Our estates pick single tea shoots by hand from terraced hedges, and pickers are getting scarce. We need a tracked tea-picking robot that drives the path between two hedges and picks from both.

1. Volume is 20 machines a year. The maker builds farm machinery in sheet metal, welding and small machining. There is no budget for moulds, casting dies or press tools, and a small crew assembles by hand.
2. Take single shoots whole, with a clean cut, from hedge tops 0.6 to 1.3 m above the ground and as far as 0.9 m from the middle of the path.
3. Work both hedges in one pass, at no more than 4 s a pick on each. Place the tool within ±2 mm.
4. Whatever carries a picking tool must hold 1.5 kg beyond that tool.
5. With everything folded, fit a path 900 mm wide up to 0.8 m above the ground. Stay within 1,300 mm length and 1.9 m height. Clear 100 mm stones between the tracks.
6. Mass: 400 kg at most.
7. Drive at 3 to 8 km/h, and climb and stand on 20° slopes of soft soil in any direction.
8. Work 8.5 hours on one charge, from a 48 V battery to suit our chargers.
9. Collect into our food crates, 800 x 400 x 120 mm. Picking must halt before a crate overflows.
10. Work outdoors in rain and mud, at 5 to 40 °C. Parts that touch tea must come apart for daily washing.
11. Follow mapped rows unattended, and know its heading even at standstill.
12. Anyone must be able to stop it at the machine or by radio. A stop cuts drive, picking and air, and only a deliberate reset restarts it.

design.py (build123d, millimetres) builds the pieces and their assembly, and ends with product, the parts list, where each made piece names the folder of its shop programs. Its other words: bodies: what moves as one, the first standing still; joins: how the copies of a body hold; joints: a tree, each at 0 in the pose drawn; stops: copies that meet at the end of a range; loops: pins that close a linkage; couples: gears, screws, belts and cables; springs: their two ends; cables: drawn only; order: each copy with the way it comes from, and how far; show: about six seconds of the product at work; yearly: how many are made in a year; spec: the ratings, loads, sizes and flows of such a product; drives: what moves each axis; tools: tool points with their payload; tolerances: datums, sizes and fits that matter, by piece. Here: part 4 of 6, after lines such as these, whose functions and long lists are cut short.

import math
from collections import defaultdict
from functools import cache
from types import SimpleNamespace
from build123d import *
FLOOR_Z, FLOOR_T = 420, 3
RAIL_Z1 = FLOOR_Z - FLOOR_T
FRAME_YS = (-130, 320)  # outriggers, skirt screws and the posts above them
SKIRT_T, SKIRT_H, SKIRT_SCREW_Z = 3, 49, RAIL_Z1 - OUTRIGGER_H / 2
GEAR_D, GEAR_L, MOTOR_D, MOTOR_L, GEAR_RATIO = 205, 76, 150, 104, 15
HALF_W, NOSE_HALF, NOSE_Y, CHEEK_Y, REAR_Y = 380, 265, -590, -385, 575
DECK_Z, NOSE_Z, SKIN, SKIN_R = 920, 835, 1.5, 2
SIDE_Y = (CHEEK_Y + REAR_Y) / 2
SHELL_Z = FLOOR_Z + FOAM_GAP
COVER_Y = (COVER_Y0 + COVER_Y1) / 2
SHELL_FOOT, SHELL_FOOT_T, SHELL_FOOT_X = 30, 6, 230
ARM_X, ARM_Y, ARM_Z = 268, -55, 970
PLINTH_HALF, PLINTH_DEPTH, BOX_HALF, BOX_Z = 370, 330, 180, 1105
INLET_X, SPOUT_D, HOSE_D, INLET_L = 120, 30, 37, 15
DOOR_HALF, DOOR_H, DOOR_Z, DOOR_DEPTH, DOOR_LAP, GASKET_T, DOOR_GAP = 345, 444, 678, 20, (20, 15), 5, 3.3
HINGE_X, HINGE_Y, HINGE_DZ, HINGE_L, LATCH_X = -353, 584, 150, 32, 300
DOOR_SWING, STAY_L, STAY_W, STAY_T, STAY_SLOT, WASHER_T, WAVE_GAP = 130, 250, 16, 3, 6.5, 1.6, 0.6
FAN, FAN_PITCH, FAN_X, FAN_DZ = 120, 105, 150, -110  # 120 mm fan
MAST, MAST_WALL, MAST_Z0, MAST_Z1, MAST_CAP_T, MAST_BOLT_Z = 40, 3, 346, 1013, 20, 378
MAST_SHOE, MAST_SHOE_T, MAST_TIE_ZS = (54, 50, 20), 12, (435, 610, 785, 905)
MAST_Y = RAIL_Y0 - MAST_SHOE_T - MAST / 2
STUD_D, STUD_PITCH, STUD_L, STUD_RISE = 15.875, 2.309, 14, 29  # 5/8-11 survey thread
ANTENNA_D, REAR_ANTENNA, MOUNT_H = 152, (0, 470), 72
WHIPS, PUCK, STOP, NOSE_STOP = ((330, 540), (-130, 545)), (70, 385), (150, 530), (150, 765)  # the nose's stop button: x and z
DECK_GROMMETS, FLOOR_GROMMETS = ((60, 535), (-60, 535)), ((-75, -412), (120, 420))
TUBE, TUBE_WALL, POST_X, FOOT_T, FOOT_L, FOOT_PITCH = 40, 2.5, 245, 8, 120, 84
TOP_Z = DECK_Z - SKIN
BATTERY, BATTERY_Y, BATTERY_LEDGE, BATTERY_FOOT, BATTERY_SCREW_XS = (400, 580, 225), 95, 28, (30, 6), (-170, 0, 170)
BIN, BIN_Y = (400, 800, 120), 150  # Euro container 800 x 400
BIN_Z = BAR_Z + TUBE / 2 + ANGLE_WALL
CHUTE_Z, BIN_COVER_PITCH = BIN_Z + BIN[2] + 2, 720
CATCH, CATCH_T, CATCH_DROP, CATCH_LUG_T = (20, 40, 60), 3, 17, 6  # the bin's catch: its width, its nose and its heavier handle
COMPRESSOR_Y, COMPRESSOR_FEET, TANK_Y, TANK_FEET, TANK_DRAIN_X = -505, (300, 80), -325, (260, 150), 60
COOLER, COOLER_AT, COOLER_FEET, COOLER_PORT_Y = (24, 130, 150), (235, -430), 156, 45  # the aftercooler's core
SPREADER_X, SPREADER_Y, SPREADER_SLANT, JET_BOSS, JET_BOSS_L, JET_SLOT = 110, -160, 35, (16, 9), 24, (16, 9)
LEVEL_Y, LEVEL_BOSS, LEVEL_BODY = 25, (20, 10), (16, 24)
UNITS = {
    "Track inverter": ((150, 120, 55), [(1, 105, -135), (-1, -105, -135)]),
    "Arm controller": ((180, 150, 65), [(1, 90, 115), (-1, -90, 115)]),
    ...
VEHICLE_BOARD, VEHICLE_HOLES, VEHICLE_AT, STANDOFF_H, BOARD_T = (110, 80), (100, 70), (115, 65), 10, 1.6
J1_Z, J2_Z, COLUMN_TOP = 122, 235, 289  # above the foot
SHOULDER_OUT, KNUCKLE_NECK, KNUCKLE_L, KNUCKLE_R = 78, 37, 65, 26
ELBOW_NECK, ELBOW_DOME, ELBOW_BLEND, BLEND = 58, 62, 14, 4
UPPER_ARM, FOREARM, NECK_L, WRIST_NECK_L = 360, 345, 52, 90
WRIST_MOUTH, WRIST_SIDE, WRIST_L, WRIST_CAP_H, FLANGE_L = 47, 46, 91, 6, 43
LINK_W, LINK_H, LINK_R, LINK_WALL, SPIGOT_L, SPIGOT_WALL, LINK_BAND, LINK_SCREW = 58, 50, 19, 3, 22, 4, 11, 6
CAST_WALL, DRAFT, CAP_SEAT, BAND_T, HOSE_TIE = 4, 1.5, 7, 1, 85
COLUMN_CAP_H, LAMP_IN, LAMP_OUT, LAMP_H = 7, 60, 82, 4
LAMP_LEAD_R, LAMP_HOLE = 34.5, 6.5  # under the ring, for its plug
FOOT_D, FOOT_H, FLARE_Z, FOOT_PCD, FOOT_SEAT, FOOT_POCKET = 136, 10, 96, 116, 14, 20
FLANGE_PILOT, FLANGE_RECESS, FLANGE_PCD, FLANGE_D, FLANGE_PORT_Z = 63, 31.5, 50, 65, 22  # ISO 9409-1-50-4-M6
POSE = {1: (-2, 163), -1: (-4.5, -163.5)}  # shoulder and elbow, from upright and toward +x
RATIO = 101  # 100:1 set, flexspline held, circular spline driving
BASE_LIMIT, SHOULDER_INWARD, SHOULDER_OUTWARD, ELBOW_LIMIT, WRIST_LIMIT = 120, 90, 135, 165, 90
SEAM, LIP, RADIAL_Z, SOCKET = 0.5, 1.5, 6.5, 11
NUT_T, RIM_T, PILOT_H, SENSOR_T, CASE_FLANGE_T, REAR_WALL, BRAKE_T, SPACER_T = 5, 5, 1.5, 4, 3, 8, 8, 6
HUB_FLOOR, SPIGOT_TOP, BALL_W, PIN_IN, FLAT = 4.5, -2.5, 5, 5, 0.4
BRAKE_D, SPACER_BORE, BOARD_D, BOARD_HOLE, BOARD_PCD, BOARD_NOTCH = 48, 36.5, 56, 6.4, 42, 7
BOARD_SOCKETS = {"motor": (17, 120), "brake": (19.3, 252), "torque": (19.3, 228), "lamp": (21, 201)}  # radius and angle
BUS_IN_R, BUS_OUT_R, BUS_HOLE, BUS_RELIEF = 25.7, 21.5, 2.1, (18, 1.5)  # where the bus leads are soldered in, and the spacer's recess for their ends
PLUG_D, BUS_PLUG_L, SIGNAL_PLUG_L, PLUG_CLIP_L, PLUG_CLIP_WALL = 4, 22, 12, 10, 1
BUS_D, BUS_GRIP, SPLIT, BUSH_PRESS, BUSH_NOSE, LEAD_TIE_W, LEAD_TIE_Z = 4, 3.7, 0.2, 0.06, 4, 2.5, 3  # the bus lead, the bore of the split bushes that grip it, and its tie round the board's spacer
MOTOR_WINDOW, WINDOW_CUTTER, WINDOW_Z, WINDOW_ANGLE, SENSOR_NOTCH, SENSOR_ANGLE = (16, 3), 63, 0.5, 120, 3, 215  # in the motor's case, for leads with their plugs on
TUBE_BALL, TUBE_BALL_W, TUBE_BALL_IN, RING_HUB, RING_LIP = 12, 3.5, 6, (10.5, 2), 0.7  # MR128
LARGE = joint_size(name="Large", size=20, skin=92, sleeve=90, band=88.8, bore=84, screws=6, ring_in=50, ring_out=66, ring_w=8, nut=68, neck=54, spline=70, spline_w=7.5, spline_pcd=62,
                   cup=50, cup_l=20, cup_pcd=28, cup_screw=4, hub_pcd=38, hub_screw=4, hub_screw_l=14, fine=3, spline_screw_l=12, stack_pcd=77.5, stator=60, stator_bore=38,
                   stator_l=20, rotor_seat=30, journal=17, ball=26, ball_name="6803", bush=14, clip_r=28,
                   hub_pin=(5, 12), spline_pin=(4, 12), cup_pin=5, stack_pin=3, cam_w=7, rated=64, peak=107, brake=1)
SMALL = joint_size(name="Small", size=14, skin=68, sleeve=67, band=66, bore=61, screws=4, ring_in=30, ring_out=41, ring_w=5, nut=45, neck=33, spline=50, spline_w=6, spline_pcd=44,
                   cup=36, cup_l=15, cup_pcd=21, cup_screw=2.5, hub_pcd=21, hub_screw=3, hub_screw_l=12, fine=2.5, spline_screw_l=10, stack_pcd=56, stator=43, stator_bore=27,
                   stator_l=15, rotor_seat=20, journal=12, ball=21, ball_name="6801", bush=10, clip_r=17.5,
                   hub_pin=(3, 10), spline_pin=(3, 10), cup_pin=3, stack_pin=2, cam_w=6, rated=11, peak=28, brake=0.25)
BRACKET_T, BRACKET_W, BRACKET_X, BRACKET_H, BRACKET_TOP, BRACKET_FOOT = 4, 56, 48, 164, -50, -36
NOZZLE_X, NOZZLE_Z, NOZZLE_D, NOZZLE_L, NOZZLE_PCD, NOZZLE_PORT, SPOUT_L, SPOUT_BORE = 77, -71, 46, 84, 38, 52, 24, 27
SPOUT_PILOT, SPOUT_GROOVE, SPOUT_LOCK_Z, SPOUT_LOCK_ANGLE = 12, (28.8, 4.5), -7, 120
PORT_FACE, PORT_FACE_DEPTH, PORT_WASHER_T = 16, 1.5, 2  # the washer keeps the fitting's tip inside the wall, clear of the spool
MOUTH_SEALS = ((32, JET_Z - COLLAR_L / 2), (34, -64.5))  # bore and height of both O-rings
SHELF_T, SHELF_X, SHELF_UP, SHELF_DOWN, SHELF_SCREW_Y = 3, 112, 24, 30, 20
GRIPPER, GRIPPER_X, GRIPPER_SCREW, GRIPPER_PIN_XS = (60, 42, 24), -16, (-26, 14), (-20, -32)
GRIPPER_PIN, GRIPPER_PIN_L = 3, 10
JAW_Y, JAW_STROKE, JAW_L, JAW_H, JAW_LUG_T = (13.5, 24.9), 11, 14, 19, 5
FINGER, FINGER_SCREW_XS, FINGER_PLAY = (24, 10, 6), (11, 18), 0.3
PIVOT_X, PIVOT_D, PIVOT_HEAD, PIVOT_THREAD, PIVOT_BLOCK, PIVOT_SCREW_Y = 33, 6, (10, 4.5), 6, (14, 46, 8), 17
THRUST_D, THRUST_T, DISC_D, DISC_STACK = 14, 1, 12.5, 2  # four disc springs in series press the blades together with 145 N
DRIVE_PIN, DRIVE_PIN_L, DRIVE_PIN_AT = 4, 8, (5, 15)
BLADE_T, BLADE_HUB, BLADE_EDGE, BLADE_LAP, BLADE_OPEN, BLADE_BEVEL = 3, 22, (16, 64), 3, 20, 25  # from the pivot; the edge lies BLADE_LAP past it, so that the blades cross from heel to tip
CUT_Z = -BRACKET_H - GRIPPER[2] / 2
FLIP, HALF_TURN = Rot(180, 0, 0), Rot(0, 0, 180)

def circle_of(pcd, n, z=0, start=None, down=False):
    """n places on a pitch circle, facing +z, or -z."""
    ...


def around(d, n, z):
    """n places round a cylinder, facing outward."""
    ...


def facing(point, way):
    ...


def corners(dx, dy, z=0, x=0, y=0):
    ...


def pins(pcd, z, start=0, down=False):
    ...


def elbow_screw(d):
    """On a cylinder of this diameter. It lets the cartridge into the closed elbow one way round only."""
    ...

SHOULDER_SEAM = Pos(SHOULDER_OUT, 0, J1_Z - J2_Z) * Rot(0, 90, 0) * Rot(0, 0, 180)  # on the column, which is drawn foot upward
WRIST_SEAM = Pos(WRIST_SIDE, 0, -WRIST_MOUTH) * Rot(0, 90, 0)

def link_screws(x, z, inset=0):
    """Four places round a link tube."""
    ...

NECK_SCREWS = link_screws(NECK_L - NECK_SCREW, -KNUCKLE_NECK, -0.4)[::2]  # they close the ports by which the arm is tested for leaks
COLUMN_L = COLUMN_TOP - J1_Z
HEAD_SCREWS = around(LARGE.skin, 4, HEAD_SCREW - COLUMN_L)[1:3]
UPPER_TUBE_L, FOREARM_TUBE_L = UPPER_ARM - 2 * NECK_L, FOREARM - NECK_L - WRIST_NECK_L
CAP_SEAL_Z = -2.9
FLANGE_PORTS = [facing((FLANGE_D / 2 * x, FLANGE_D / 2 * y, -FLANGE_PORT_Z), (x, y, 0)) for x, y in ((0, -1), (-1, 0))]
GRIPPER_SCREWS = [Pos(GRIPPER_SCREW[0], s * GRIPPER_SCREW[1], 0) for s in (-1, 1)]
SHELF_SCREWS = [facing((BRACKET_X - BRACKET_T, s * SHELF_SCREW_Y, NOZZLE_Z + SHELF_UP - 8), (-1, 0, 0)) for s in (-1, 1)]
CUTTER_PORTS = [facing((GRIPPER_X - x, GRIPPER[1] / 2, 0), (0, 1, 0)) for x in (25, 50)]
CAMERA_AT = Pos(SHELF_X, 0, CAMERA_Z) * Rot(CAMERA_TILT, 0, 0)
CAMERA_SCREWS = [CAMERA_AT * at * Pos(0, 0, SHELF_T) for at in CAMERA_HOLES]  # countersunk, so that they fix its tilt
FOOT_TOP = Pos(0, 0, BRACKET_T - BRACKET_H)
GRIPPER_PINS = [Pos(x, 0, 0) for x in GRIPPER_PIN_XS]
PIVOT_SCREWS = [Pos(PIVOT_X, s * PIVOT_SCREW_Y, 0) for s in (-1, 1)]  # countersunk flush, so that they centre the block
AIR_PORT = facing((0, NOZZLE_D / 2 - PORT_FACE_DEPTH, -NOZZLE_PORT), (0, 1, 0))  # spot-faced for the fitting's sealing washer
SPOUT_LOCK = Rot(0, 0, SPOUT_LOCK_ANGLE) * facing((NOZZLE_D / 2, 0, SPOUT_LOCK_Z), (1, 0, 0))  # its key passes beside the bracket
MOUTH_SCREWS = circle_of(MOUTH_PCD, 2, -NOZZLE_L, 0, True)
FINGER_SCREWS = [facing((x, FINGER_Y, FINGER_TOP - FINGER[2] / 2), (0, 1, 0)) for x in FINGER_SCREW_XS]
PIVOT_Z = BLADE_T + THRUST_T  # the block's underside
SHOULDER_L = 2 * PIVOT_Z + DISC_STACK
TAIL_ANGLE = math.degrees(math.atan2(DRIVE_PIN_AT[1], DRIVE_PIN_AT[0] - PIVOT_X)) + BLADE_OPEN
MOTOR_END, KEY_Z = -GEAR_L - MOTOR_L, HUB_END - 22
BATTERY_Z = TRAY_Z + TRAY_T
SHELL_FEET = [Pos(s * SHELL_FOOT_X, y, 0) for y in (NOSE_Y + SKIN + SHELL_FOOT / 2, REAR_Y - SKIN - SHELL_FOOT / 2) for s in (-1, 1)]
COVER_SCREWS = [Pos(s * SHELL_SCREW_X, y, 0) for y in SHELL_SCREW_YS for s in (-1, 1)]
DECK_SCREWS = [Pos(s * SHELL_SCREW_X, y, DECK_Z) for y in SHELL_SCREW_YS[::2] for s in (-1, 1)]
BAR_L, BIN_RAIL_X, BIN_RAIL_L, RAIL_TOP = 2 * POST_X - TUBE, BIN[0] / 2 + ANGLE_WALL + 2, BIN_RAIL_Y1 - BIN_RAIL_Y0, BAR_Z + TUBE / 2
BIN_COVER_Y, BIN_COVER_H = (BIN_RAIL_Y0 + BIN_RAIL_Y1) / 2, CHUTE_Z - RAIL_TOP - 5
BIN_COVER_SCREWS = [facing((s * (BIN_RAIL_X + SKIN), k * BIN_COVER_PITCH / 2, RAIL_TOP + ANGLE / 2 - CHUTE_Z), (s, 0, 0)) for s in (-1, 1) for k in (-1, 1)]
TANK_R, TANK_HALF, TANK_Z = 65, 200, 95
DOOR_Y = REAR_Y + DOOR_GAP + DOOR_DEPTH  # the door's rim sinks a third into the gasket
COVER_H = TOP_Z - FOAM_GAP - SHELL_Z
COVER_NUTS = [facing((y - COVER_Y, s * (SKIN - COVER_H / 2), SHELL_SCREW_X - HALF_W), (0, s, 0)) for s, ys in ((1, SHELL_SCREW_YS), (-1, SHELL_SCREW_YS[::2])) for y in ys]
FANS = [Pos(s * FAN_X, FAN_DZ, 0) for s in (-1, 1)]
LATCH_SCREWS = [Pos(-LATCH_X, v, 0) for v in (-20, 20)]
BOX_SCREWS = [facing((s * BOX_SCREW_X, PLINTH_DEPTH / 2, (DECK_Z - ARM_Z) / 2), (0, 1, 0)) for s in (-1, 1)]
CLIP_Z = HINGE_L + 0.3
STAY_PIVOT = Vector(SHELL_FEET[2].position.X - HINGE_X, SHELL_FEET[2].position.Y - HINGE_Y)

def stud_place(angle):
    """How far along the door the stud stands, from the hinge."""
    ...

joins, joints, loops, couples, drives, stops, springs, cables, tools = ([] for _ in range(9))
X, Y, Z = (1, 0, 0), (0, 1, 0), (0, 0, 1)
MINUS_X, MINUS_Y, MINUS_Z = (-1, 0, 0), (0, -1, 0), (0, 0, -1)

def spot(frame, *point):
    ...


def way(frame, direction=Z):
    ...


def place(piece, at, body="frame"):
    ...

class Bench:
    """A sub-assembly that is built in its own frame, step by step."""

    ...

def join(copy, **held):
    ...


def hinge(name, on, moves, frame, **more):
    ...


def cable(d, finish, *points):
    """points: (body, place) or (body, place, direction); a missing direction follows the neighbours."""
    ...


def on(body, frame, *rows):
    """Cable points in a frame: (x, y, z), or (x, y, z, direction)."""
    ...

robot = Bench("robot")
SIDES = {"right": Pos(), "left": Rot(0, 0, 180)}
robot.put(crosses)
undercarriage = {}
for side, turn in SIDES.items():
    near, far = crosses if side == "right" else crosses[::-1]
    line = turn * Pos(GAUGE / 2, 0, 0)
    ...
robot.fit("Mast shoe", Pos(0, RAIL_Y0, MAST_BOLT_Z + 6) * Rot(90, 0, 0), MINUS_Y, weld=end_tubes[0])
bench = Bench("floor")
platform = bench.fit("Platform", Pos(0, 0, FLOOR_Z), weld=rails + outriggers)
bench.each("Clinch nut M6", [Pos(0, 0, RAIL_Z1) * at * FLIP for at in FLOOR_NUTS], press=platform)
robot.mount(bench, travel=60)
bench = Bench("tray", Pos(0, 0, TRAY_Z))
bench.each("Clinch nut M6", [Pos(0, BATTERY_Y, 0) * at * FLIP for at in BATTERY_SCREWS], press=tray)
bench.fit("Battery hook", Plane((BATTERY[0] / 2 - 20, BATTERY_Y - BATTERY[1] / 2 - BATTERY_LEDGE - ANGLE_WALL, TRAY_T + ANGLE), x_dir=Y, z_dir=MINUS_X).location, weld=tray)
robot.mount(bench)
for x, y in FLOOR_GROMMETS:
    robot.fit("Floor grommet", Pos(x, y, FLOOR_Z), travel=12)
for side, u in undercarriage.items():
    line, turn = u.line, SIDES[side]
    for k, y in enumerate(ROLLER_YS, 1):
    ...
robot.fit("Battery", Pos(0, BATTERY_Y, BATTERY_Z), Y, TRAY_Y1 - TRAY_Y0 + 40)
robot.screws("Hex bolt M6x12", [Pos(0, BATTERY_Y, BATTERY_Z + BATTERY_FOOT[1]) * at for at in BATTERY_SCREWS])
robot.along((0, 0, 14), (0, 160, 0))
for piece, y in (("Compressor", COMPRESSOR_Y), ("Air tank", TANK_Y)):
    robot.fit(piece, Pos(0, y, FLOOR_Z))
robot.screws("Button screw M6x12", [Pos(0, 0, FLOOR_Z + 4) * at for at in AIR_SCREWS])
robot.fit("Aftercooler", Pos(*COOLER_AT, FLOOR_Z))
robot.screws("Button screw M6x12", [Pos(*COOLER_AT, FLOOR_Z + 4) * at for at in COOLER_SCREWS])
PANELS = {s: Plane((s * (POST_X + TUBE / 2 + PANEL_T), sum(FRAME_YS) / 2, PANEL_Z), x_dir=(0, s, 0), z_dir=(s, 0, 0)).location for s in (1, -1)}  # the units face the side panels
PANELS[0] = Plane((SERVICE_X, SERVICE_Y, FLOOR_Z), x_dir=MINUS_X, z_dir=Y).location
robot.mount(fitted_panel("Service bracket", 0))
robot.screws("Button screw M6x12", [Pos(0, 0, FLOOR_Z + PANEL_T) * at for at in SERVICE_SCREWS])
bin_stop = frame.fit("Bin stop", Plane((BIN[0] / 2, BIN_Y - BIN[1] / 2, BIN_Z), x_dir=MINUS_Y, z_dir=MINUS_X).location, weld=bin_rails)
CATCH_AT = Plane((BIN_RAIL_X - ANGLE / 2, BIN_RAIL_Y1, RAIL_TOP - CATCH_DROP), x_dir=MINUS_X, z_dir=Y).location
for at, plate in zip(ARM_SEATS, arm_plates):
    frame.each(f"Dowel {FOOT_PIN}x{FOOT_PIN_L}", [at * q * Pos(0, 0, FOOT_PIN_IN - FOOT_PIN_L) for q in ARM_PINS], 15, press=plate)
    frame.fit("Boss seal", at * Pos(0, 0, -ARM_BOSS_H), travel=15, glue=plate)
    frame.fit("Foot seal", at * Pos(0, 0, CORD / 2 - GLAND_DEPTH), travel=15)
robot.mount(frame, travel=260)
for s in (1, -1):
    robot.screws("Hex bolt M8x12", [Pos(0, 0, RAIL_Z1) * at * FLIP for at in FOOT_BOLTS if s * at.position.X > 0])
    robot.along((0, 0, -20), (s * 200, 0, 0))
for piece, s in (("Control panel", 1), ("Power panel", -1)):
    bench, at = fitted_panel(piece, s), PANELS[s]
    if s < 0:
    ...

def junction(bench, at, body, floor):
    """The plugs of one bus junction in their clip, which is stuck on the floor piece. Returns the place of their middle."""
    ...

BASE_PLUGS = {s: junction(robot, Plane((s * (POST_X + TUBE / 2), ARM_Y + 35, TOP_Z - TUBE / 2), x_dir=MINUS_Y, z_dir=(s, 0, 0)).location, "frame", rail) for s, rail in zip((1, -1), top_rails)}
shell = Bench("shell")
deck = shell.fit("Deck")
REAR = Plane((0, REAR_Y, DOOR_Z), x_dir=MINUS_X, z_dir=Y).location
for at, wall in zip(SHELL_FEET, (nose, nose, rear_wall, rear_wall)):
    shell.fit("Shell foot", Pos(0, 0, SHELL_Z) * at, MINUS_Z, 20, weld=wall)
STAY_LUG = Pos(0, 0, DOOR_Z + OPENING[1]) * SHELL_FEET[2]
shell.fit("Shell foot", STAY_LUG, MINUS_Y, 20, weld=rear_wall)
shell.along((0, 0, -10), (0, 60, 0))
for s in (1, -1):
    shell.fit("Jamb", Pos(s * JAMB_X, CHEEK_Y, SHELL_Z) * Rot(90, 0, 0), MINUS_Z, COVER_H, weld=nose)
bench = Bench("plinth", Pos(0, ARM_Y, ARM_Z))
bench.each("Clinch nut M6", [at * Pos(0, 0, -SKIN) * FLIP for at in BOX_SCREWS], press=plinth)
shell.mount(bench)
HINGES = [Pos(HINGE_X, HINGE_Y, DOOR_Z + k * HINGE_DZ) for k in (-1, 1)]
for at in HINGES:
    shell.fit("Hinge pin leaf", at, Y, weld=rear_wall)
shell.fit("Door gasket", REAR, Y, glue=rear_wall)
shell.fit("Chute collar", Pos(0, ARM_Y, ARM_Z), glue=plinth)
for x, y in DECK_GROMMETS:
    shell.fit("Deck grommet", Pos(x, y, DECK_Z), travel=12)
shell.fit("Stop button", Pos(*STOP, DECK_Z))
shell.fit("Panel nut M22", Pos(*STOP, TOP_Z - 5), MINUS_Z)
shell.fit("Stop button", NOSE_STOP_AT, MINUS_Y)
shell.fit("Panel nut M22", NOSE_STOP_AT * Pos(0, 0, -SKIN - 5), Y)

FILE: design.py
DOOR = REAR * Pos(0, 0, DOOR_Y - REAR_Y)
bench = Bench("door", body="door")
door = bench.fit("Door", DOOR)
for at in HINGES:
    bench.fit("Hinge socket leaf", at, MINUS_X, weld=door)
STAY_Z = STAY_LUG.position.Z - WASHER_T - STAY_T
STUD_AT = Pos(HINGE_X + stud_place(0), HINGE_Y, STAY_Z) * FLIP
stay_track = bench.fit("Stay track", Pos(HINGE_X, HINGE_Y, STAY_Z - STAY_T), MINUS_Y, weld=door)
for at in FANS:
    bench.fit("Fan", DOOR * at * Pos(0, 0, -SKIN), MINUS_Y)
bench.screws("Button screw M4x8", [DOOR * fan * at for fan in FANS for at in corners(FAN_PITCH, FAN_PITCH)])
strut = Bench("stay", body="stay")
stay = strut.fit("Door stay", Plane((STAY_LUG.position.X, STAY_LUG.position.Y, STAY_Z), x_dir=Vector(stud_place(0), 0) - STAY_PIVOT, z_dir=Z).location)
stud = strut.fit("Clinch stud M6x16", STUD_AT * Pos(0, 0, -STAY_T), press=stay)
bench.mount(strut)
bench.along((0, 0, 13.5), (0, -60, 0))
stay_nut = bench.fit("Knurled nut M6", STUD_AT * Pos(0, 0, STAY_T), body="stay")
bench.along((0, 0, -20), (0, -60, 0))
shell.mount(bench)
shell.along((0, 0, HINGE_L + 4), (0, 60, 0))
shell.steps[-1]["turn"] = {"at": spot(HINGES[0]), "axis": Z, "angle": 45}  # the door is hung half open
for at in HINGES:
    shell.fit("Hinge clip", at * Pos(0, 0, CLIP_Z), MINUS_X, 40)
shell.fit("Nylon washer M6", STAY_LUG * FLIP, MINUS_Y, 30)
shell.screws("Button screw M6x20", [STAY_LUG * FLIP * Pos(0, 0, WASHER_T + STAY_T + 0.2)])
shell.fit("Lock nut M6", STAY_LUG * Pos(0, 0, SHELL_FOOT_T), travel=12)
LATCH = DOOR * Pos(-LATCH_X, 0, -SKIN)
latch_body, latch_cam = shell.pair(["Latch body", "Latch cam"], ["door", "latch"], LATCH, MINUS_Y)
shell.screws("Button screw M4x8", [DOOR * at for at in LATCH_SCREWS], "door")
SPREADERS = {s: Pos(s * SPREADER_X, SPREADER_Y, CHUTE_Z + SKIN) * Rot(90 - SPREADER_SLANT, 0, 0) for s in (1, -1)}
LEVEL_AT = Pos(0, LEVEL_Y, CHUTE_Z + SKIN)
bench = Bench("bin cover")
lid = bench.fit("Bin cover", Pos(0, BIN_COVER_Y, CHUTE_Z))
for piece, at in [*(("Jet boss", at) for at in SPREADERS.values()), ("Sensor boss", LEVEL_AT)]:
    bench.fit(piece, at, travel=20, weld=lid)
bench.each("Spreader jet", [at * Pos(0, 0, JET_BOSS_L) for at in SPREADERS.values()], 20)
bench.each("Level sensor", [LEVEL_AT * Pos(0, 0, LEVEL_BOSS[1])], 15)
robot.mount(bench, Y, BIN_RAIL_L + 40)
robot.screws("Button screw M4x5", [Pos(0, BIN_COVER_Y, CHUTE_Z) * at for at in BIN_COVER_SCREWS])
tea_bin = robot.fit("Bin", Pos(0, BIN_Y, BIN_Z), Y, 860, "bin")
robot.fit("Nylon washer M6", CATCH_AT, Y)
catch = robot.fit("Bin catch", CATCH_AT * Pos(0, 0, WASHER_T), Y, body="bin catch")
catch_washer = robot.fit("Wave washer M6", CATCH_AT * Pos(0, 0, WASHER_T + CATCH_T), Y)
robot.screws("Button screw M6x20", [CATCH_AT * Pos(0, 0, WASHER_T + CATCH_T + WAVE_GAP)])
robot.fit("Lock nut M6", CATCH_AT * Pos(0, 0, -CATCH_LUG_T) * FLIP, MINUS_Y, 15)
robot.fit("Floor gasket", Pos(0, 0, FLOOR_Z), travel=580, glue=platform)
robot.each("Washer M6", [Pos(0, 0, FLOOR_Z) * at for at in COVER_SCREWS + SHELL_FEET])
robot.mount(shell, travel=580)
for side, turn in SIDES.items():
    bench = Bench(f"{side} side", Pos(0, COVER_Y, SHELL_Z + COVER_H / 2) * turn * Plane((HALF_W, 0, 0), x_dir=Y, z_dir=X).location)
    cover = bench.fit("Side panel")
    bench.each("Clinch nut M6", COVER_NUTS, press=cover)
    bench.fit("Side seal", glue=cover)
    bench.each("Washer M6", [at * Pos(0, 0, -SKIN) * FLIP for at in COVER_NUTS[3:]])
    robot.mount(bench, way(turn, X), 40)
robot.screws("Button screw M6x10", DECK_SCREWS)
robot.screws("Hex bolt M6x12", [Pos(0, 0, RAIL_Z1) * at * FLIP for at in COVER_SCREWS + SHELL_FEET])
hood = Bench("hose box", Pos(0, ARM_Y, BOX_Z))
box = hood.fit("Hose box")
inlets = {s: hood.fit("Hose inlet", Pos(s * INLET_X, 0, 0), weld=box) for s in (1, -1)}
first = hood.fit("Chute", Pos(0, 0, -SKIN), MINUS_Z, 240, weld=box)
hood.fit("Chute", Pos(0, 0, -SKIN) * Rot(0, 0, 180), MINUS_Z, 240, weld=[box, first])
robot.mount(hood, travel=240)
robot.screws("Button screw M6x10", [Pos(0, ARM_Y + SKIN, ARM_Z) * at for at in BOX_SCREWS])
for s in (1, -1):
    robot.fit("Hose clip", Pos(s * INLET_X, ARM_Y, BOX_Z + INLET_L) * Rot(0, 0, 90), travel=20, clamp=inlets[s])
for side, turn in SIDES.items():
    robot.fit("Skirt", Pos(0, SIDE_Y, RAIL_Z1) * turn, way(turn, X), 190)
robot.screws("Button screw M8x16", [facing((s * HALF_W, y, SKIRT_SCREW_Z), (s, 0, 0)) for s in (1, -1) for y in FRAME_YS])
for side, u in undercarriage.items():
    u.track = robot.wrap("Track", Pos(u.line.position))
    couples += [{"follows": name, "drive": f"{side} track", "between": [copy, u.sprocket], "belt": u.track} for name, copy in u.wheels.items()]
hinge("door", "frame", "door", HINGES[0], range=[0, DOOR_SWING], after={"latch": 90}, holds_by=[stay_nut, stay_track])
hinge("stay", "frame", "stay", STAY_LUG * Pos(0, 0, -WASHER_T - STAY_T / 2))
loops.append({"between": ["door", "stay"], "type": "slot", "at": spot(STUD_AT, 0, 0, STAY_T / 2), "axis": Z, "along": X})
hinge("bin catch", "frame", "bin catch", CATCH_AT * Pos(0, 0, WASHER_T + CATCH_T / 2), holds_by=[catch_washer, catch])
hinge("latch", "door", "latch", LATCH, holds_by=[latch_cam, latch_body])
joints.append({"name": "bin", "type": "slide", "on": "frame", "moves": "bin", "at": [0, BIN_Y, BIN_Z], "axis": Y, "range": [0, 860], "after": {"latch": 90, "door": DOOR_SWING, "bin catch": 90}, "comes_out": True})
stops += [{"joint": "door", "at": DOOR_SWING, "between": [stud, stay_track]}, {"joint": "bin", "at": 0, "between": [tea_bin, bin_stop]}]

# ---------------------------------------------------------------- mast and aerials
ANTENNAS = [Pos(0, MAST_Y, MAST_Z1 + STUD_RISE), Pos(*REAR_ANTENNA, DECK_Z + MOUNT_H)]
bench = Bench("mast", Pos(0, MAST_Y, 0))
mast = bench.fit("Mast", Pos(0, 0, MAST_Z0))
bench.fit("Mast sleeve", facing((0, MAST / 2 - MAST_WALL, MAST_BOLT_Z), MINUS_Y), MINUS_Z)
bench.fit("Mast cap", Pos(0, 0, MAST_Z1), weld=mast)
bench.fit("Antenna stud", Pos(0, 0, MAST_Z1))
for z in MAST_TIE_ZS:
    bench.wrap("Mast tie", Pos(0, 0, z), "tied", tie=mast)
robot.mount(bench, MINUS_Y)
robot.screws("Cap screw M8x50", [facing((0, MAST_Y - MAST / 2, MAST_BOLT_Z), MINUS_Y)])
robot.fit("Antenna mount", Pos(*REAR_ANTENNA, DECK_Z), magnet=deck)
for at in ANTENNAS:
    robot.pair(["Antenna base", "Radome"], ["frame"] * 2, at, travel=30)
for piece, (x, y) in [*(("Whip aerial", at) for at in WHIPS), ("Puck antenna", PUCK)]:
    robot.fit(piece, Pos(x, y, DECK_Z), magnet=deck)


# ---------------------------------------------------------------- arms
def module(j, name, frame, output, case, driven, span, parent=None):
    """One joint, built as a cartridge. frame turns with the body that holds its case, output with the body that it drives."""
    n, spinning = j.name + " ", name + " rotor"
    gear, carrier, motor, cup, seal, shaft_bench = (Bench(f"{name} {what}", at, body) for what, at, body in (
        ("module", frame, case), ("carrier", output, driven), ("motor", frame, case), ("cup", frame, case), ("nut", frame, case), ("shaft", frame, spinning)))
    gear.fit(n + "gear housing")
    gear.pair([n + "output bearing outer", n + "output bearing inner"], [case, driven], travel=25)
    seal.fit(n + "lip seal", press=seal.fit(n + "bearing nut"), travel=10)
    gear.mount(seal, travel=12)
    rim = carrier.fit(n + "spline carrier")
    carrier.fit(n + "wave spring", side=MINUS_Z, travel=15)
    tube = carrier.fit(n + "cable tube", side=MINUS_Z, travel=30, press=rim)
    (hub_d, hub_l), (spline_d, spline_l) = j.hub_pin, j.spline_pin
    carrier.each(f"Dowel {hub_d}x{hub_l}", pins(j.hub_pcd, SPIGOT_TOP - PIN_IN), press=rim)
    pinned = Bench(f"{name} spline", output, driven)
    spline = pinned.fit(n + "circular spline")
    pinned.each(f"Dowel {spline_d}x{spline_l}", pins(j.spline_pcd, j.z_spline + RIM_T - spline_l), press=spline)
    carrier.mount(pinned, MINUS_Z, 90)
    carrier.screws(f"Cap screw M{j.fine}x{j.spline_screw_l}", circle_of(j.spline_pcd, j.screws, j.z_spline - j.spline_w, down=True))
    gear.mount(carrier, MINUS_Z, 50)
    turned = frame.inverse() * output
    hub = gear.fit(n + "output hub", turned, travel=15, body=driven)
    gear.screws(f"Cap screw M{j.hub_screw}x{j.hub_screw_l}", [turned * at for at in circle_of(j.hub_pcd, j.screws, HUB_FLOOR)], driven)
    shell_ = motor.fit(n + "motor case")
    windings = motor.fit(n + "stator", travel=30, glue=shell_)
    shaft = shaft_bench.fit(n + "rotor shaft")
    magnets = shaft_bench.fit(n + "rotor", glue=shaft)
    rear = shaft_bench.pair(["Large rotor bearing inner", "Large rotor bearing outer"], [spinning, case], Pos(0, 0, j.z_wall - BALL_W), MINUS_Z, 25)
    motor.mount(shaft_bench, travel=60)
    cup.fit(n + "torque sensor")
    flex = cup.fit(n + "flexspline", travel=15)
    cup.fit(n + "rotor seal", travel=25, press=flex)
    cup.screws(f"Cap screw M{j.cup_screw}x8", circle_of(j.cup_pcd, j.screws, j.z_sensor, down=True))
    motor.mount(cup, travel=45)
    cam = motor.fit(n + "wave generator", travel=20, body=spinning, glue=shaft)
    front = motor.pair([n + "rotor bearing inner", n + "rotor bearing outer"], [spinning, driven], Pos(0, 0, j.z_spline + PILOT_H), travel=10)
    gear.mount(motor, MINUS_Z, 90)
    gear.screws(f"Cap screw M{j.fine}x12", circle_of(j.stack_pcd, j.screws, j.z_sensor - CASE_FLANGE_T, 0, True))
    tail = gear.pair(["Tube bearing inner", "Tube bearing outer"], [driven, spinning], Pos(0, 0, j.z_tail - TUBE_BALL_W), MINUS_Z, 15)
    disc = gear.pair([n + "brake body", n + "brake disc"], [case, spinning], side=MINUS_Z, travel=25)[1]
    gear.fit(n + "motor encoder", side=MINUS_Z, travel=15, body=spinning, glue=shaft)
    gear.fit(n + "output encoder", side=MINUS_Z, travel=15, body=driven, glue=tube)
    spacer = gear.fit("Board spacer", Pos(0, 0, j.z_board), MINUS_Z, 15)
    board = gear.fit("Joint board", Pos(0, 0, j.z_board) * FLIP, MINUS_Z, 15)
    gear.screws("Cap screw M2.5x20", circle_of(BOARD_PCD, 3, j.z_board - BOARD_T, down=True))
    gear.fit("Cable guide", Pos(0, 0, j.z_board) * FLIP, MINUS_Z, 15, press=board)  # guide and bush go round the lead once its plugs are through
    gear.fit(n + "cable bush", turned, travel=15, body=driven, press=hub)
    gear.wrap("Lead tie", Pos(0, 0, j.z_board + LEAD_TIE_Z), "tied", tie=spacer)
    join(shaft, press=[front[0], rear[0]], glue=[disc, tail[1]])
    join(rear[1], glue=shell_)
    reversed_ = parent == driven  # the elbow's case rides on the forearm
    hinge(name, *((driven, case) if reversed_ else (case, driven)), frame, range=span)
    hinge(spinning, case, spinning, frame)
    couples.append({"follows": spinning, "drive": name, "ratio": -RATIO if reversed_ else RATIO, "between": [cam, flex if reversed_ else spline], "unit": True})
    drives.append({"joint": name, "by": [windings, magnets], "rated": j.rated, "peak": j.peak, "speed": 180, "brake": True})
    return SimpleNamespace(j=j, bench=gear, frame=frame, output=output, case=case, driven=driven, hub=hub, shell=shell_)


def install(bench, m):
    """The cartridge slides into its housing, and radial screws hold it."""
    bench.mount(m.bench, Z, 110, m.frame)
    bench.screws("Countersunk screw M3x8", [m.frame * at for at in around(m.j.sleeve, m.j.screws, -RADIAL_Z)], m.case)


def couple_up(bench, other, link, m, side=Z):
    """The next link slides onto the hub, radial screws hold it, and the band covers the seam."""
    bench.mount(other, side, 220 if side == MINUS_Z else 30, m.frame)
    bench.screws("Countersunk screw M3x8", [m.output * at for at in around(m.j.sleeve, m.j.screws, RADIAL_Z)], m.driven)
    bench.wrap(m.j.name + " slide tape", m.output, body=m.driven, glue=link)
    bench.wrap(m.j.name + " band", m.frame, body=m.case)


def tube_joint(bench, at, end):
    """Screws and band at one end of a link tube, whose frame is at; end: 0, or the tube's length."""
    bench.screws("Countersunk screw M3x8", [at * q for q in link_screws(end - LINK_SCREW if end else LINK_SCREW, 0)])
    bench.wrap("Link band", at * Pos(end - LINK_BAND if end else 0, 0, 0))


def capped(bench, piece, j, at, housing, lamp=False):
    """A cap with its O-ring, ready to push into the housing; a lamp goes on it and is plugged in first."""
    cap = Bench(f"{housing} cap", at, bench.body)
    copy = cap.fit(piece, press=housing)
    cap.wrap(j.name + " cap seal", Pos(0, 0, CAP_SEAL_Z))
    if lamp:
        cap.fit("Status ring", Pos(0, 0, COLUMN_CAP_H), travel=10, glue=copy)
    bench.mount(cap, Z, 12, at)

def picking_tool(side, flange, body):
    bench, cutter, nozzle = Bench(f"{side} tool", flange, body), Bench(f"{side} cutter", flange * Pos(0, 0, CUT_Z), body), Bench(f"{side} nozzle", flange * Pos(NOZZLE_X, 0, NOZZLE_Z), body)
    jaws = [f"{side} jaw", f"{side} second jaw"]
    grip = [place("Gripper body", cutter.frame, body), *(place("Gripper jaw", cutter.frame * at, jaw) for at, jaw in zip((Pos(), FLIP), jaws))]
    cutter.put(grip)
    cutter.each(f"Dowel {GRIPPER_PIN}x{GRIPPER_PIN_L}", [Pos(0, 0, GRIPPER[2] / 2 + BRACKET_T - GRIPPER_PIN_L) * at for at in GRIPPER_PINS], press=grip[0])
    cutter.each("Cutter fitting", CUTTER_PORTS)
    for at, jaw, s in zip((Pos(), FLIP), jaws, (1, -1)):
        finger = Bench(jaw + " finger", cutter.frame * at, jaw)
        finger.fit(f"Dowel {DRIVE_PIN}x{DRIVE_PIN_L}", Pos(*DRIVE_PIN_AT, -FINGER_PLAY - DRIVE_PIN_L), travel=10, press=finger.fit("Finger"))
        cutter.mount(finger, X, 30)
        cutter.screws("Button screw M3x12", [at * q * Pos(0, 0, JAW_LUG_T) for q in FINGER_SCREWS], jaw)
        joints.append({"name": jaw, "type": "slide", "on": body, "moves": jaw, "at": spot(cutter.frame, GRIPPER_X + 4, 0, 0), "axis": way(flange, (0, -s, 0)), "range": [0, JAW_STROKE]})
    couples.append({"follows": jaws[1], "drive": jaws[0], "ratio": 1, "between": [grip[2], grip[1]], "unit": True})
    drives.append({"joint": jaws[0], "by": grip[:2], "rated": 45, "peak": 54, "speed": 60})  # 16 mm bore at 5 and 6 bar
    spool = Bench(f"{side} mouth", nozzle.frame, body)
    spool.fit("Nozzle mouth")
    for name, (_, z) in zip(("Upper mouth seal", "Lower mouth seal"), MOUTH_SEALS):
        spool.wrap(name, Pos(0, 0, z))
    nozzle.fit("Nozzle body")
    nozzle.fit("Sealing washer", AIR_PORT, Y, 12)
    nozzle.fit("Air fitting", AIR_PORT * Pos(0, 0, PORT_WASHER_T), Y, 12)
    nozzle.mount(spool, MINUS_Z, 60)
    nozzle.screws("Button screw M3x20", MOUTH_SCREWS)
    shelf = Bench(f"{side} shelf", flange, body)
    shelf.fit("Nozzle shelf")
    shelf.fit("Camera", CAMERA_AT, X)
    shelf.screws("Countersunk screw M4x10", CAMERA_SCREWS)
    bracket = bench.fit("Tool bracket")
    bench.fit("Pivot block", Pos(0, 0, CUT_Z + PIVOT_Z), MINUS_Z, 20)
    bench.screws("Countersunk screw M4x10", [FOOT_TOP * at for at in PIVOT_SCREWS])
    bench.mount(shelf, X)
    bench.screws("Button screw M4x16", SHELF_SCREWS)
    bench.each("Lock nut M4", [at * Pos(0, 0, -BRACKET_T - SHELF_T) * FLIP for at in SHELF_SCREWS])
    bench.mount(cutter, MINUS_Z)
    bench.screws("Cap screw M5x12", [FOOT_TOP * at for at in GRIPPER_SCREWS])
    bench.mount(nozzle, Y)
    bench.screws("Cap screw M3x8", [Pos(NOZZLE_X, 0, NOZZLE_Z + SHELF_T) * at for at in circle_of(NOZZLE_PCD, 2)])
    # The scissors go in last but for the spout, as they do after sharpening: each blade slides onto its pin, and one screw from below holds all
    pivot = Pos(PIVOT_X, 0, CUT_Z)
    bench.fit("Thrust washer", pivot * Pos(0, 0, BLADE_T), MINUS_Z, 25)
    for at, jaw in zip((FLIP, Pos()), jaws[::-1]):
        blade, lies = jaw.replace("jaw", "blade"), pivot * at * Rot(0, 0, -BLADE_OPEN)
        tail = lies * Rot(0, 0, TAIL_ANGLE)
        bench.fit("Blade", lies, way(tail, MINUS_X), 100, blade)
        hinge(blade, body, blade, flange * lies * Pos(0, 0, -BLADE_T / 2))
        loops.append({"between": [blade, jaw], "type": "slot", "at": spot(cutter.frame * at, *DRIVE_PIN_AT, -BLADE_T / 2), "axis": way(flange), "along": way(flange * tail, X)})
    bench.fit("Thrust washer", pivot * Pos(0, 0, -PIVOT_Z), MINUS_Z, 25)
    bench.fit("Pivot spring", pivot * Pos(0, 0, -PIVOT_Z - DISC_STACK), MINUS_Z, 25)
    bench.each("Pivot screw", [pivot * Pos(0, 0, PIVOT_Z) * FLIP], SHOULDER_L + PIVOT_THREAD + 4)
    spout = bench.fit("Hose spout", Pos(NOZZLE_X, 0, NOZZLE_Z))
    bench.along(way(flange, (0, 0, SPOUT_PILOT + SHELF_T + 4)), way(flange, (60, 0, 0)))
    bench.screws("Set screw M4x8", [Pos(NOZZLE_X, 0, NOZZLE_Z) * SPOUT_LOCK * Pos(0, 0, (SPOUT_GROOVE[0] - NOZZLE_D) / 2 + 8)])
    bench.fit("Hose clip", Pos(NOZZLE_X, 0, NOZZLE_Z + SPOUT_L), travel=20, clamp=spout)
    tools.append({"on": bracket, "at": spot(flange, NOZZLE_X, 0, CUT_Z), "payload_kg": 1.5})  # the arm's 3 kg, less this tool
    return bench


def build_arm(side, s):
    shoulder, elbow = POSE[s]
    column, upper, fore, wrist1, wrist2, hand = (f"{side} {link}" for link in ("column", "upper arm", "forearm", "wrist 1", "wrist 2", "hand"))
    onto = lambda output: output * FLIP * WRIST_SEAM.inverse()
    f1 = Pos(s * ARM_X, ARM_Y, ARM_Z + J1_Z) * Rot(0, 0, 90)
    f2 = f1 * FLIP * SHOULDER_SEAM
    o2 = f2 * Rot(0, 0, 180 + shoulder)
    o3 = o2 * Pos(UPPER_ARM, 0, 0)
    f3 = o3 * Rot(0, 0, elbow)
    f4 = f3 * Pos(FOREARM, 0, WRIST_MOUTH - ELBOW_NECK) * Rot(0, 0, 180)
    wrist = 90 * s - shoulder - elbow
    o4 = f4 * Rot(0, 0, wrist)
    f5 = onto(o4)
    o5 = f5 * Rot(0, 0, -90 * s)
    f6 = onto(o5)
    o6 = f6 * Rot(0, 0, 180)
    within = lambda limit, drawn=0: [-limit - drawn, limit - drawn]
    m = [module(LARGE, f"{side} J1", f1, f1, "frame", column, within(BASE_LIMIT)),
         module(LARGE, f"{side} J2", f2, o2, column, upper, sorted([-s * SHOULDER_INWARD - shoulder, s * SHOULDER_OUTWARD - shoulder])),
         module(LARGE, f"{side} J3", f3, o3, fore, upper, within(ELBOW_LIMIT, elbow), upper), module(SMALL, f"{side} J4", f4, o4, fore, wrist1, within(WRIST_LIMIT, wrist)),
         module(SMALL, f"{side} J5", f5, o5, wrist1, wrist2, within(WRIST_LIMIT)), module(SMALL, f"{side} J6", f6, o6, wrist2, hand, within(WRIST_LIMIT))]
    # Each cartridge comes with both its bus leads. They are plugged to the next in front of the open mouth, and the plugs are clipped to a cartridge before the link goes on
    on_hub = lambda k: junction(m[k].bench, m[k].output * Pos(0, m[k].j.clip_r, HUB_FLOOR), m[k].driven, m[k].hub)
    on_case = f3 * Rot(0, 0, -60) * Pos(0, LARGE.stack_pcd / 2 - 1.5, LARGE.z_sensor - CASE_FLANGE_T) * FLIP
    plugs = [BASE_PLUGS[s], on_hub(0), on_hub(2), junction(m[2].bench, on_case, fore, m[2].shell), on_hub(3), on_hub(4), on_hub(5)]
    arm, post, link, forearm, first, second, last = (Bench(name + " group", body=body) for name, body in ((side + " arm", "frame"), *((b, b) for b in (column, upper, fore, wrist1, wrist2, hand))))
    foot = arm.fit("Arm base", f1)
    install(arm, m[0])
    housing = post.fit("Column", f1 * FLIP)
    post.screws("Set screw M2.5x4", [f1 * FLIP * at for at in HEAD_SCREWS])
    install(post, m[1])
    top = f1 * Pos(0, 0, COLUMN_L)
    capped(post, "Column cap", LARGE, top, housing, lamp=True)
    couple_up(arm, post, housing, m[0])
    at = o2 * Pos(NECK_L, 0, KNUCKLE_NECK)
    tube, knuckles = link.fit("Upper arm tube", at), []
    for frame_, end, side_ in ((o2 * FLIP, 0, MINUS_X), (o3 * FLIP * Rot(0, 0, 180), UPPER_TUBE_L, X)):
        knuckles.append(link.fit("Knuckle", frame_, way(o2, side_), 30, glue=tube))
        link.screws("Countersunk screw M3x6", [frame_ * q for q in NECK_SCREWS])
        tube_joint(link, at, end)
    couple_up(arm, link, knuckles[0], m[1])
    at = f3 * Pos(NECK_L, 0, -ELBOW_NECK)
    tube = forearm.fit("Forearm tube", at)
    forearm.fit("Elbow housing", f3, way(f3, MINUS_X), 30, glue=tube)
    housings = [forearm.fit("Forearm end", f4, way(f3, X), 30, glue=tube), first.fit("Wrist housing", f5), second.fit("Wrist housing", f6)]
    for end in (0, FOREARM_TUBE_L):
        tube_joint(forearm, at, end)
    install(forearm, m[2])
    forearm.screws("Countersunk screw M3x8", [f3 * elbow_screw(LARGE.skin)])
    for bench, housing, joint in zip((forearm, first, second), housings, m[3:]):
        install(bench, joint)
        capped(bench, "Wrist cap", SMALL, joint.frame * Pos(0, 0, -WRIST_L) * FLIP, housing)
    palm = last.fit("Tool flange", o6 * FLIP)
    last.each("Dowel 6x10", [o6 * FLIP * Pos(FLANGE_PCD / 2, 0, 10 - BRACKET_T - FLANGE_L) * FLIP], press=palm)
    for piece, port in zip(("Teach button", "Tool socket"), FLANGE_PORTS):
        last.fit(piece, o6 * FLIP * port, way(o6 * FLIP * port), 12)
    flange = o6 * FLIP * Pos(0, 0, -FLANGE_L)
    last.mount(picking_tool(side, flange, hand), MINUS_Z, 30)
    last.screws("Cap screw M6x12", [flange * at for at in circle_of(FLANGE_PCD, 4, -BRACKET_T, down=True)])
    couple_up(forearm, first, housings[1], m[3])
    couple_up(forearm, second, housings[2], m[4])
    couple_up(forearm, last, palm, m[5])
    couple_up(arm, forearm, knuckles[1], m[2], MINUS_Z)
    robot.mount(arm, travel=40)
    rear, *others = [f1 * at for at in circle_of(FOOT_PCD, 4, FOOT_SEAT - J1_Z, 0)]
    for bolts, dy in (([rear], 300), (others, -300)):
        robot.screws("Cap screw M8x25", bolts)
        robot.along((0, 0, 88), (0, dy, 0))
    robot.wrap("Base tie", f1 * Pos(0, 0, -SOCKET - 3) * Rot(0, 0, -90 * s), "tied", tie=foot)
    robot.wrap("Hose tie", f3 * Pos(HOSE_TIE, 0, -ELBOW_NECK) * Plane((0, 0, 0), x_dir=(0, -s, 0), z_dir=X).location, "tied", fore, tie=tube)
    return SimpleNamespace(s=s, m=m, flange=flange, hand=hand, fore=fore, upper=upper, column=column, top=top, plugs=plugs)


arms = [build_arm("right", 1), build_arm("left", -1)]

# ================================================================ cables, tubes and hoses
# 48 V, battery with its 150 A fuse: isolator -> fuse block -> converter (15 A), and through two contactors in series -> track inverters (60 A each), arm controllers (20 A each) and compressor (30 A)
# Charging, 58 V: charge socket with its 40 A fuse -> the battery's charging port. The charger stays outside, so the robot carries no mains
# 24 V 10 A, converter: computer, stop receiver, safety relay -> contactor coils, track brakes, dump valve; vehicle board -> valves, the tank's drain, three fans, level sensor.   12 V 5 A, converter: satellite receiver, router
# Track motor, its brake and encoder: its inverter, by one power and one signal cable through the floor
# Arm joints: one bus (40 V, 6.5 A and 20 A for half a second, on two strands of 1 mm2; CAN at 1 Mbit/s) from the arm controller through each hollow shaft, soldered into each board and plugged between the joints
# Each joint board drives its motor (14.5 A peak, two contacts a phase) and brake, and reads both encoders and, by a bridge amplifier, the torque sensor
# Each lead through a joint is gripped at both ends, by guide and bush, and lies slack between them; the other lead is tied to the board's spacer, and every plug is clipped
# Status ring: the second joint's board.   Teach button and tool socket, whose cap ends the bus: the sixth joint's board, by plugs on its hub.   Cameras: the computer, by USB outside the arm
# Both stop buttons and the stop receiver, in series: both channels of the safety relay. The receiver, on the puck antenna, opens at the hand transmitter's stop button, or 0.5 s after its signal is lost; no software lies between
# Each channel drops its own contactor, and one safe-torque-off input of each inverter and arm controller; further contacts cut the valves, the dump valve and the track brakes
# All brakes then close by their springs. The reset button works only through the mirror contacts of both contactors, so a welded one is found
# Air, 6 bar: compressor -> braided hose, 155 C -> aftercooler, 50 C -> tank and regulator -> dump valve -> valve blocks -> cutter (two tubes) and nozzle (one); dump valve -> spreader valve -> both jets
# A stop vents all behind the dump valve, and each cutter's valve springs to its middle and vents both chambers, so the blades go limp where they are. With the isolator off, the drain empties the tank too
# Each nozzle blows for 0.6 s in a pick of 4 s, and the spreader for 0.5 s a minute: 49 l/min in all, of the compressor's 70, which takes 640 W
# Cooling: the door's fans blow in through their filters, past the panels, through the aftercooler and over the compressor, and out through the floor
# The corrugated hoses and the spiral wraps are drawn smooth, and the leads in the joints, which are loose strands that can twist, as round cables
BLACK_WIRE, RED_WIRE, ORANGE_WIRE, PALE_TUBE, HOSE = "black rubber", "red rubber", "orange rubber", "#efe9e2 plastic", "#e3c9b8 plastic"
HOT_HOSE = "stainless steel"  # PTFE in a stainless braid, for 260 C


def from_socket(m, name):
    """Out of a socket on a joint's board."""
    r, angle = BOARD_SOCKETS[name]
    return on(m.case, m.frame * Rot(0, 0, angle), (r + 3.5, 0, m.j.z_board - BOARD_T - 1.6, X))


def plug(m, name, side):
    """From that socket round the board's edge, through the nearer notch, to the motor's side."""
    notch = m.frame * Rot(0, 0, 120 * round(BOARD_SOCKETS[name][1] / 120))
    return from_socket(m, name) + on(m.case, notch, (BOARD_D / 2 - 0.8, 0, m.j.z_board - BOARD_T, Z), (side, 0, m.j.z_brake + 8, Z))


def backward(points):
    return [(p[0], p[1], *([-v for v in d] for d in p[2:])) for p in points[::-1]]


def through(m):
    """The bus lead that arches from the board into the guide, runs down the hollow shaft, and leaves the hub's bush."""
    top = m.j.z_board - BOARD_T
    return on(m.case, m.frame, (BUS_OUT_R, 0, top - 1, (-0.7, 0, -1)), (9, 0, top - 8.5, MINUS_X), (0, 0, top, Z)) + on(m.driven, m.output, (0, 0, HUB_FLOOR, Z))


def beside(m):
    """The other bus lead, which leaves the board's underside and passes under its tie."""
    return on(m.case, m.frame, (BUS_IN_R, 0, m.j.z_board, Z), ((BRAKE_D + BUS_D) / 2, 0, m.j.z_board + LEAD_TIE_Z + LEAD_TIE_W / 2, Z))


def plug_end(plugs, k):
    """One end of a junction, k = -1 or 1, and the way out of it."""
    return on(plugs.body, plugs.at, (k * BUS_PLUG_L / 2, 0, 0, (k, 0, 0)))


def from_hub(m, plugs):
    """Through the joint, and in a loop to the junction on its hub."""
    r, rise = m.j.clip_r, m.j.clip_r / 2 - 7
    return through(m) + on(plugs.body, plugs.at, (0.45 * r, -0.95 * r, rise, X), (0.4 * r + BUS_PLUG_L / 2, -0.4 * r, rise / 2, Y)) + backward(plug_end(plugs, 1))


for arm in arms:
    m, (base, column, upper, fore, *wrists) = arm.m, arm.plugs
    turn_z = LARGE.z_board + 11
    cable(BUS_D, BLACK_WIRE, *plug_end(base, 1), *on("frame", m[0].frame, (0, -8 * arm.s, -J1_Z - 35, Z), (8, 0, -J1_Z - 4), (26, 0, 11 - J1_Z), (38.5, 0, LARGE.z_board + 4, Z), (32.5, 0, turn_z, MINUS_X)), *backward(beside(m[0])))
    for joint, plugs in zip((m[0], *m[2:]), (column, upper, *wrists)):
        cable(BUS_D, BLACK_WIRE, *from_hub(joint, plugs))
    cable(BUS_D, BLACK_WIRE, *plug_end(column, -1), *on(arm.column, m[0].output, (-24, 16, 28, (0, -1, 1))), *on(arm.column, m[1].frame, (36, 0, turn_z, MINUS_X)), *backward(beside(m[1])))
    cable(BUS_D, BLACK_WIRE, *through(m[1]), *on(arm.upper, m[1].output, (32, 0, KNUCKLE_NECK, X)), *on(arm.upper, m[2].output, (-55, 0, KNUCKLE_NECK, X)), *backward(plug_end(upper, -1)))
    cable(BUS_D, BLACK_WIRE, *beside(m[2]), *on(arm.fore, m[2].frame, (32, -1, LARGE.z_rear - 3.5, (1, -0.3, 0.5)), (37, -4, LARGE.z_wall + 2, Z)), *backward(plug_end(fore, 1)))
    cable(BUS_D, BLACK_WIRE, *plug_end(fore, -1), *on(arm.fore, m[2].frame, (20, 31.5, LARGE.z_wall + 5.5, MINUS_Z), (27, 26, LARGE.z_wall - 1, (0.7, -0.7, 0)), (54, 0, -ELBOW_NECK, X)),
          *on(arm.fore, m[3].frame, (60, 0, -WRIST_MOUTH, MINUS_X), (33, 0, SMALL.z_board + 16, (-1, 0, -1))), *backward(beside(m[3])))
    for k, plugs in zip((4, 5), wrists):
        cable(BUS_D, BLACK_WIRE, *plug_end(plugs, -1), *on(plugs.body, m[k - 1].output, (-19, 6, 12, MINUS_Y), (-7, -12, 12.5, X), (12, -5, 18)), *backward(beside(m[k])))
    cable(2, BLACK_WIRE, *from_socket(m[5], "lamp"), *on(m[5].case, m[5].frame, (-22, -9, SMALL.z_board - 12, X)), *from_hub(m[5], wrists[2])[2:])  # the teach button's pair shares the last signal plug
    for port in FLANGE_PORTS:
        cable(2, BLACK_WIRE, *plug_end(wrists[2], -1), *on(arm.hand, m[5].output, (-18, 8, 16, MINUS_Y), (-6, -3, FLANGE_PORT_Z)), *on(arm.hand, m[5].output * FLIP * port, (0, 0, -8, Z)))
    cable(2, BLACK_WIRE, *from_socket(m[1], "lamp"), *on(arm.column, arm.top, (-LAMP_LEAD_R, 0, -8, Z), (-LAMP_LEAD_R, 0, COLUMN_CAP_H, Z)))
    for joint in m:
        j, side, window = joint.j, joint.j.stator / 2 + 5.5, joint.j.z_wall + WINDOW_Z + MOTOR_WINDOW[1] / 2
        cable(2.5, ORANGE_WIRE, *plug(joint, "motor", side + 1), *on(joint.case, joint.frame * Rot(0, 0, WINDOW_ANGLE), (side - 3, 0, window, MINUS_X), (j.stator / 2 - 2, 0, window, MINUS_X)))
        cable(1.2, RED_WIRE, *plug(joint, "brake", side)[:2], *on(joint.case, joint.frame * Rot(0, 0, 243), (BRAKE_D / 2, 0, j.z_brake + 3, (-1, 0, 1))))
        cable(1.5, BLACK_WIRE, *plug(joint, "torque", side), *on(joint.case, joint.frame * Rot(0, 0, SENSOR_ANGLE), (j.stack_pcd / 2, 0, j.z_sensor - 6, Z), (j.stack_pcd / 2, 0, j.z_sensor, Z)))

AISLE, CROSSING_Y = HALF_W - 26, -235  # between the units and the side panels; between battery and tank
lanes, used = iter(range(540, 740, 9)), defaultdict(int)


def socket_place(length, k):
    """Seven sockets to a row."""
    return (k % 7 - 3) * (length - 20) / 6.5, 9 * (k // 7)


def socket(name, s=None, copy=0):
    """The next free socket of a unit on a panel, and the way out of it."""
    (length, _, depth), spots = UNITS.get(name) or ((VEHICLE_BOARD[0], 0, STANDOFF_H + BOARD_T), [(-1, *VEHICLE_AT)])
    side, u, v = [at for at in spots if s in (None, at[0])][copy]
    du, dv = socket_place(length, used[name, side, copy])
    used[name, side, copy] += 1
    return "frame", spot(PANELS[side], u + du, v + dv, depth), way(PANELS[side])


def wire(d, finish, start, *more):
    """From a socket along the aisle in front of the units; the last entry is the far end, with the way out of it."""
    *via, end = more
    (_, a, _), (body, b, out) = start, end
    s = math.copysign(1, a[0])
    if not via and a[0] * b[0] < 0:
        via = crossing(s)
    via = [p if isinstance(p[0], str) else ("frame", p, (0, p[1], 0)) if abs(p[0]) == AISLE else ("frame", p) for p in via]
    first, last = (via[0][1], via[-1][1]) if via else (b, a)
    cable(d, finish, start, *turn_off(start, first), *via, *backward(turn_off(end, last)), (body, b, [-v for v in out]))


def turn_off(start, toward):
    """Where a lead from a side panel's unit has bent into the aisle."""
    body, (x, y, z), out = start
    if abs(x) < POST_X + TUBE / 2 or x * out[0] <= 0:
        return []
    ahead = Vector(0, toward[1] - y, toward[2] - z).normalized()
    return [(body, Vector(math.copysign(AISLE, x), y, z) + ahead * 30, tuple(ahead))]


def crossing(s):
    """From one aisle to the other, in front of the battery."""
    z = next(lanes)
    return [("frame", (s * AISLE, CROSSING_Y + 90, z), MINUS_Y), *(("frame", (k * 260, CROSSING_Y, z), (-s, 0, 0)) for k in (s, -s)), ("frame", (-s * AISLE, CROSSING_Y + 90, z), Y)]


def end(*point, out=Z, body="frame"):
    return body, point, out


POLE_Y, POLE_Z = BATTERY_Y + BATTERY[1] / 2 + 16, BATTERY_Z + BATTERY[2] - 50


def terminal(name, dv=0):
    """On the inboard side of a unit behind the door."""
    (length, _, depth), [(_, u, v)] = UNITS[name]
    return end(*spot(PANELS[0], u - length / 2, v + dv, depth / 2), out=X)


wire(11, RED_WIRE, terminal("Isolator", -15), (-150, 475, POLE_Z - 3), end(-120, POLE_Y, POLE_Z, out=Y))

wire(11, RED_WIRE, socket("Fuse block"), (-AISLE, 330, 685), (-290, 405, 685), (-195, 425, 680), (-180, 475, 675), terminal("Isolator", 15))
wire(9, ORANGE_WIRE, terminal("Charge socket"), (-60, 490, POLE_Z - 40), end(0, POLE_Y, POLE_Z, out=Y))
wire(11, BLACK_WIRE, socket("Fuse block"), (-AISLE, 330, 600), (-280, 425, 600), (-110, 460, POLE_Z - 25), end(-60, POLE_Y, POLE_Z, out=Y))
wire(4, BLACK_WIRE, socket("Vehicle board"), (-AISLE, 330, 700), (-280, 420, 700), (-10, 470, POLE_Z + 45), end(60, POLE_Y, POLE_Z, out=Y))
for a, b in ((socket("Fuse block"), socket("Contactor")), (socket("Contactor"), socket("Contactor", copy=1)), (socket("Contactor", copy=1), socket("Fuse block"))):
    wire(11, RED_WIRE, a, b)
for d, finish, a, b in [(7, ORANGE_WIRE, "Fuse block", "Converter"), (5, BLACK_WIRE, "Converter", "Vehicle board"), (5, BLACK_WIRE, "Converter", "Computer"), (5, BLACK_WIRE, "Converter", "Safety relay"),
                        (4, BLACK_WIRE, "Converter", "Router"), (4, BLACK_WIRE, "Converter", "Satellite receiver"), (4, BLACK_WIRE, "Safety relay", "Vehicle board"),
                        (4, BLACK_WIRE, "Vehicle board", "Computer"), (5, BLACK_WIRE, "Computer", "Router"), (4, BLACK_WIRE, "Computer", "Satellite receiver"),
                        (4, BLACK_WIRE, "Converter", "Stop receiver"), (5, BLACK_WIRE, "Stop receiver", "Safety relay"), (4, BLACK_WIRE, "Stop receiver", "Computer"), (4, BLACK_WIRE, "Safety relay", "Dump valve")]:
    wire(d, finish, socket(a), socket(b))
for k in (0, 1):
    wire(5, BLACK_WIRE, socket("Safety relay"), socket("Contactor", copy=k))  # coil and mirror contact
wire(4, BLACK_WIRE, socket("Safety relay"), *crossing(1), (-AISLE, 330, 580), (-290, 410, 550), (-215, 445, 525), (-212, 480, 515), terminal("Reset button"))
for s, u, (gx, gy) in zip((1, -1), undercarriage.values(), FLOOR_GROMMETS[::-1]):
    wire(12, ORANGE_WIRE, socket("Fuse block"), socket("Track inverter", s))
    wire(8, ORANGE_WIRE, socket("Fuse block"), socket("Arm controller", s))
    wire(4, BLACK_WIRE, socket("Vehicle board"), socket("Track inverter", s))
    wire(4, BLACK_WIRE, socket("Vehicle board"), socket("Valve block", s))
    wire(5, BLACK_WIRE, socket("Computer"), socket("Arm controller", s))
    for name in ("Track inverter", "Arm controller"):
        wire(5, BLACK_WIRE, socket("Safety relay"), socket(name, s))  # safe torque off
    approach = [(AISLE, 350, 470), (290, gy, 450), ("frame", (gx + 50, gy, 450), MINUS_X)] if s > 0 else [(-AISLE, -150, 520), (-300, -380, 540), (-120, gy, 520)]
    for d, finish, dx in ((12, ORANGE_WIRE, -5), (5, BLACK_WIRE, 6)):
        wire(d, finish, socket("Track inverter", s), *approach, ("frame", (gx + dx, gy, FLOOR_Z + 2), MINUS_Z), ("frame", (gx + dx, gy, RAIL_Z1 - 6), MINUS_Z),
             end(*spot(u.drive, MOTOR_D / 2 + 16, 2 * dx, MOTOR_END + 14)))
FRONT_GROMMET, REGULATOR_Z = FLOOR_GROMMETS[0], FLOOR_Z + TANK_Z + TANK_R + 60
wire(8, ORANGE_WIRE, socket("Fuse block"), (-AISLE, -150, 555), (-310, -390, 560), (-220, COMPRESSOR_Y, 520), end(-135, COMPRESSOR_Y, FLOOR_Z + 85, out=MINUS_X))
wire(4, BLACK_WIRE, end(-45, TANK_Y, REGULATOR_Z - 20, out=MINUS_X), (-170, -400, 620), (-195, -470, 560), end(-135, COMPRESSOR_Y, FLOOR_Z + 105, out=MINUS_X))  # pressure sensor
wire(4, BLACK_WIRE, socket("Vehicle board"), (-AISLE, -150, 490), (-260, CROSSING_Y, 445), (0, CROSSING_Y, 440), end(TANK_DRAIN_X, TANK_Y + 14, FLOOR_Z + 15, out=Y))
COOLER_X, COOLER_Y, COOLER_TOP = *COOLER_AT, FLOOR_Z + COOLER[2] + 12
cable(11, HOT_HOSE, end(90, COMPRESSOR_Y, FLOOR_Z + 185), ("frame", (160, COMPRESSOR_Y + 15, COOLER_TOP + 85), X), end(COOLER_X, COOLER_Y - COOLER_PORT_Y, COOLER_TOP, out=MINUS_Z))
cable(8, PALE_TUBE, end(COOLER_X, COOLER_Y + COOLER_PORT_Y, COOLER_TOP), ("frame", (130, -360, REGULATOR_Z + 45), MINUS_X), end(30, TANK_Y, REGULATOR_Z, out=MINUS_Z))
wire(8, PALE_TUBE, socket("Dump valve"), (-AISLE, -170, 790), (-270, -300, 740), (-120, -320, 715), end(-12, TANK_Y, REGULATOR_Z))
for s in (1, -1):
    wire(8, PALE_TUBE, socket("Dump valve"), socket("Valve block", s))
    wire(3, BLACK_WIRE, socket("Vehicle board"), (-AISLE, 360, 640), (-345, 450, 610), (-330, 530, 570), ("door", (-250, 552, 540)), end(s * FAN_X, DOOR_Y - SKIN - 25, DOOR_Z + FAN_DZ, out=MINUS_Y, body="door"))
wire(3, BLACK_WIRE, socket("Vehicle board"), (-AISLE, -150, 480), (-260, CROSSING_Y, 455), (200, CROSSING_Y, 455), (235, -300, 460), end(COOLER_X - 24, COOLER_Y + FAN / 2, FLOOR_Z + 35, out=Y))
wire(4, BLACK_WIRE, socket("Vehicle board"), socket("Spreader valve"))
wire(4, BLACK_WIRE, socket("Vehicle board"), (-AISLE, 330, 850), (-290, 420, TOP_Z - 32), (-150, 390, TOP_Z - 32), (-20, 150, TOP_Z - 25), end(*spot(LEVEL_AT, 0, LEVEL_BODY[0] / 2, LEVEL_BOSS[1] + 16), out=Y))
wire(6, PALE_TUBE, socket("Dump valve"), socket("Spreader valve"))
for s, at in SPREADERS.items():
    wire(6, PALE_TUBE, socket("Spreader valve"), (AISLE, -170, 835 + 4 * s), (280, -262 + 5 * s, 880), (s * SPREADER_X + 55, -262 + 5 * s, TOP_Z - 14), end(*spot(at, 0, 0, JET_BOSS_L + 16), out=way(at)))
wire(5, BLACK_WIRE, socket("Safety relay"), (AISLE, 330, 820), (300, 450, 870), (230, STOP[1] - 10, DECK_Z - 35), end(STOP[0] + 11, STOP[1], DECK_Z - 35, out=X))
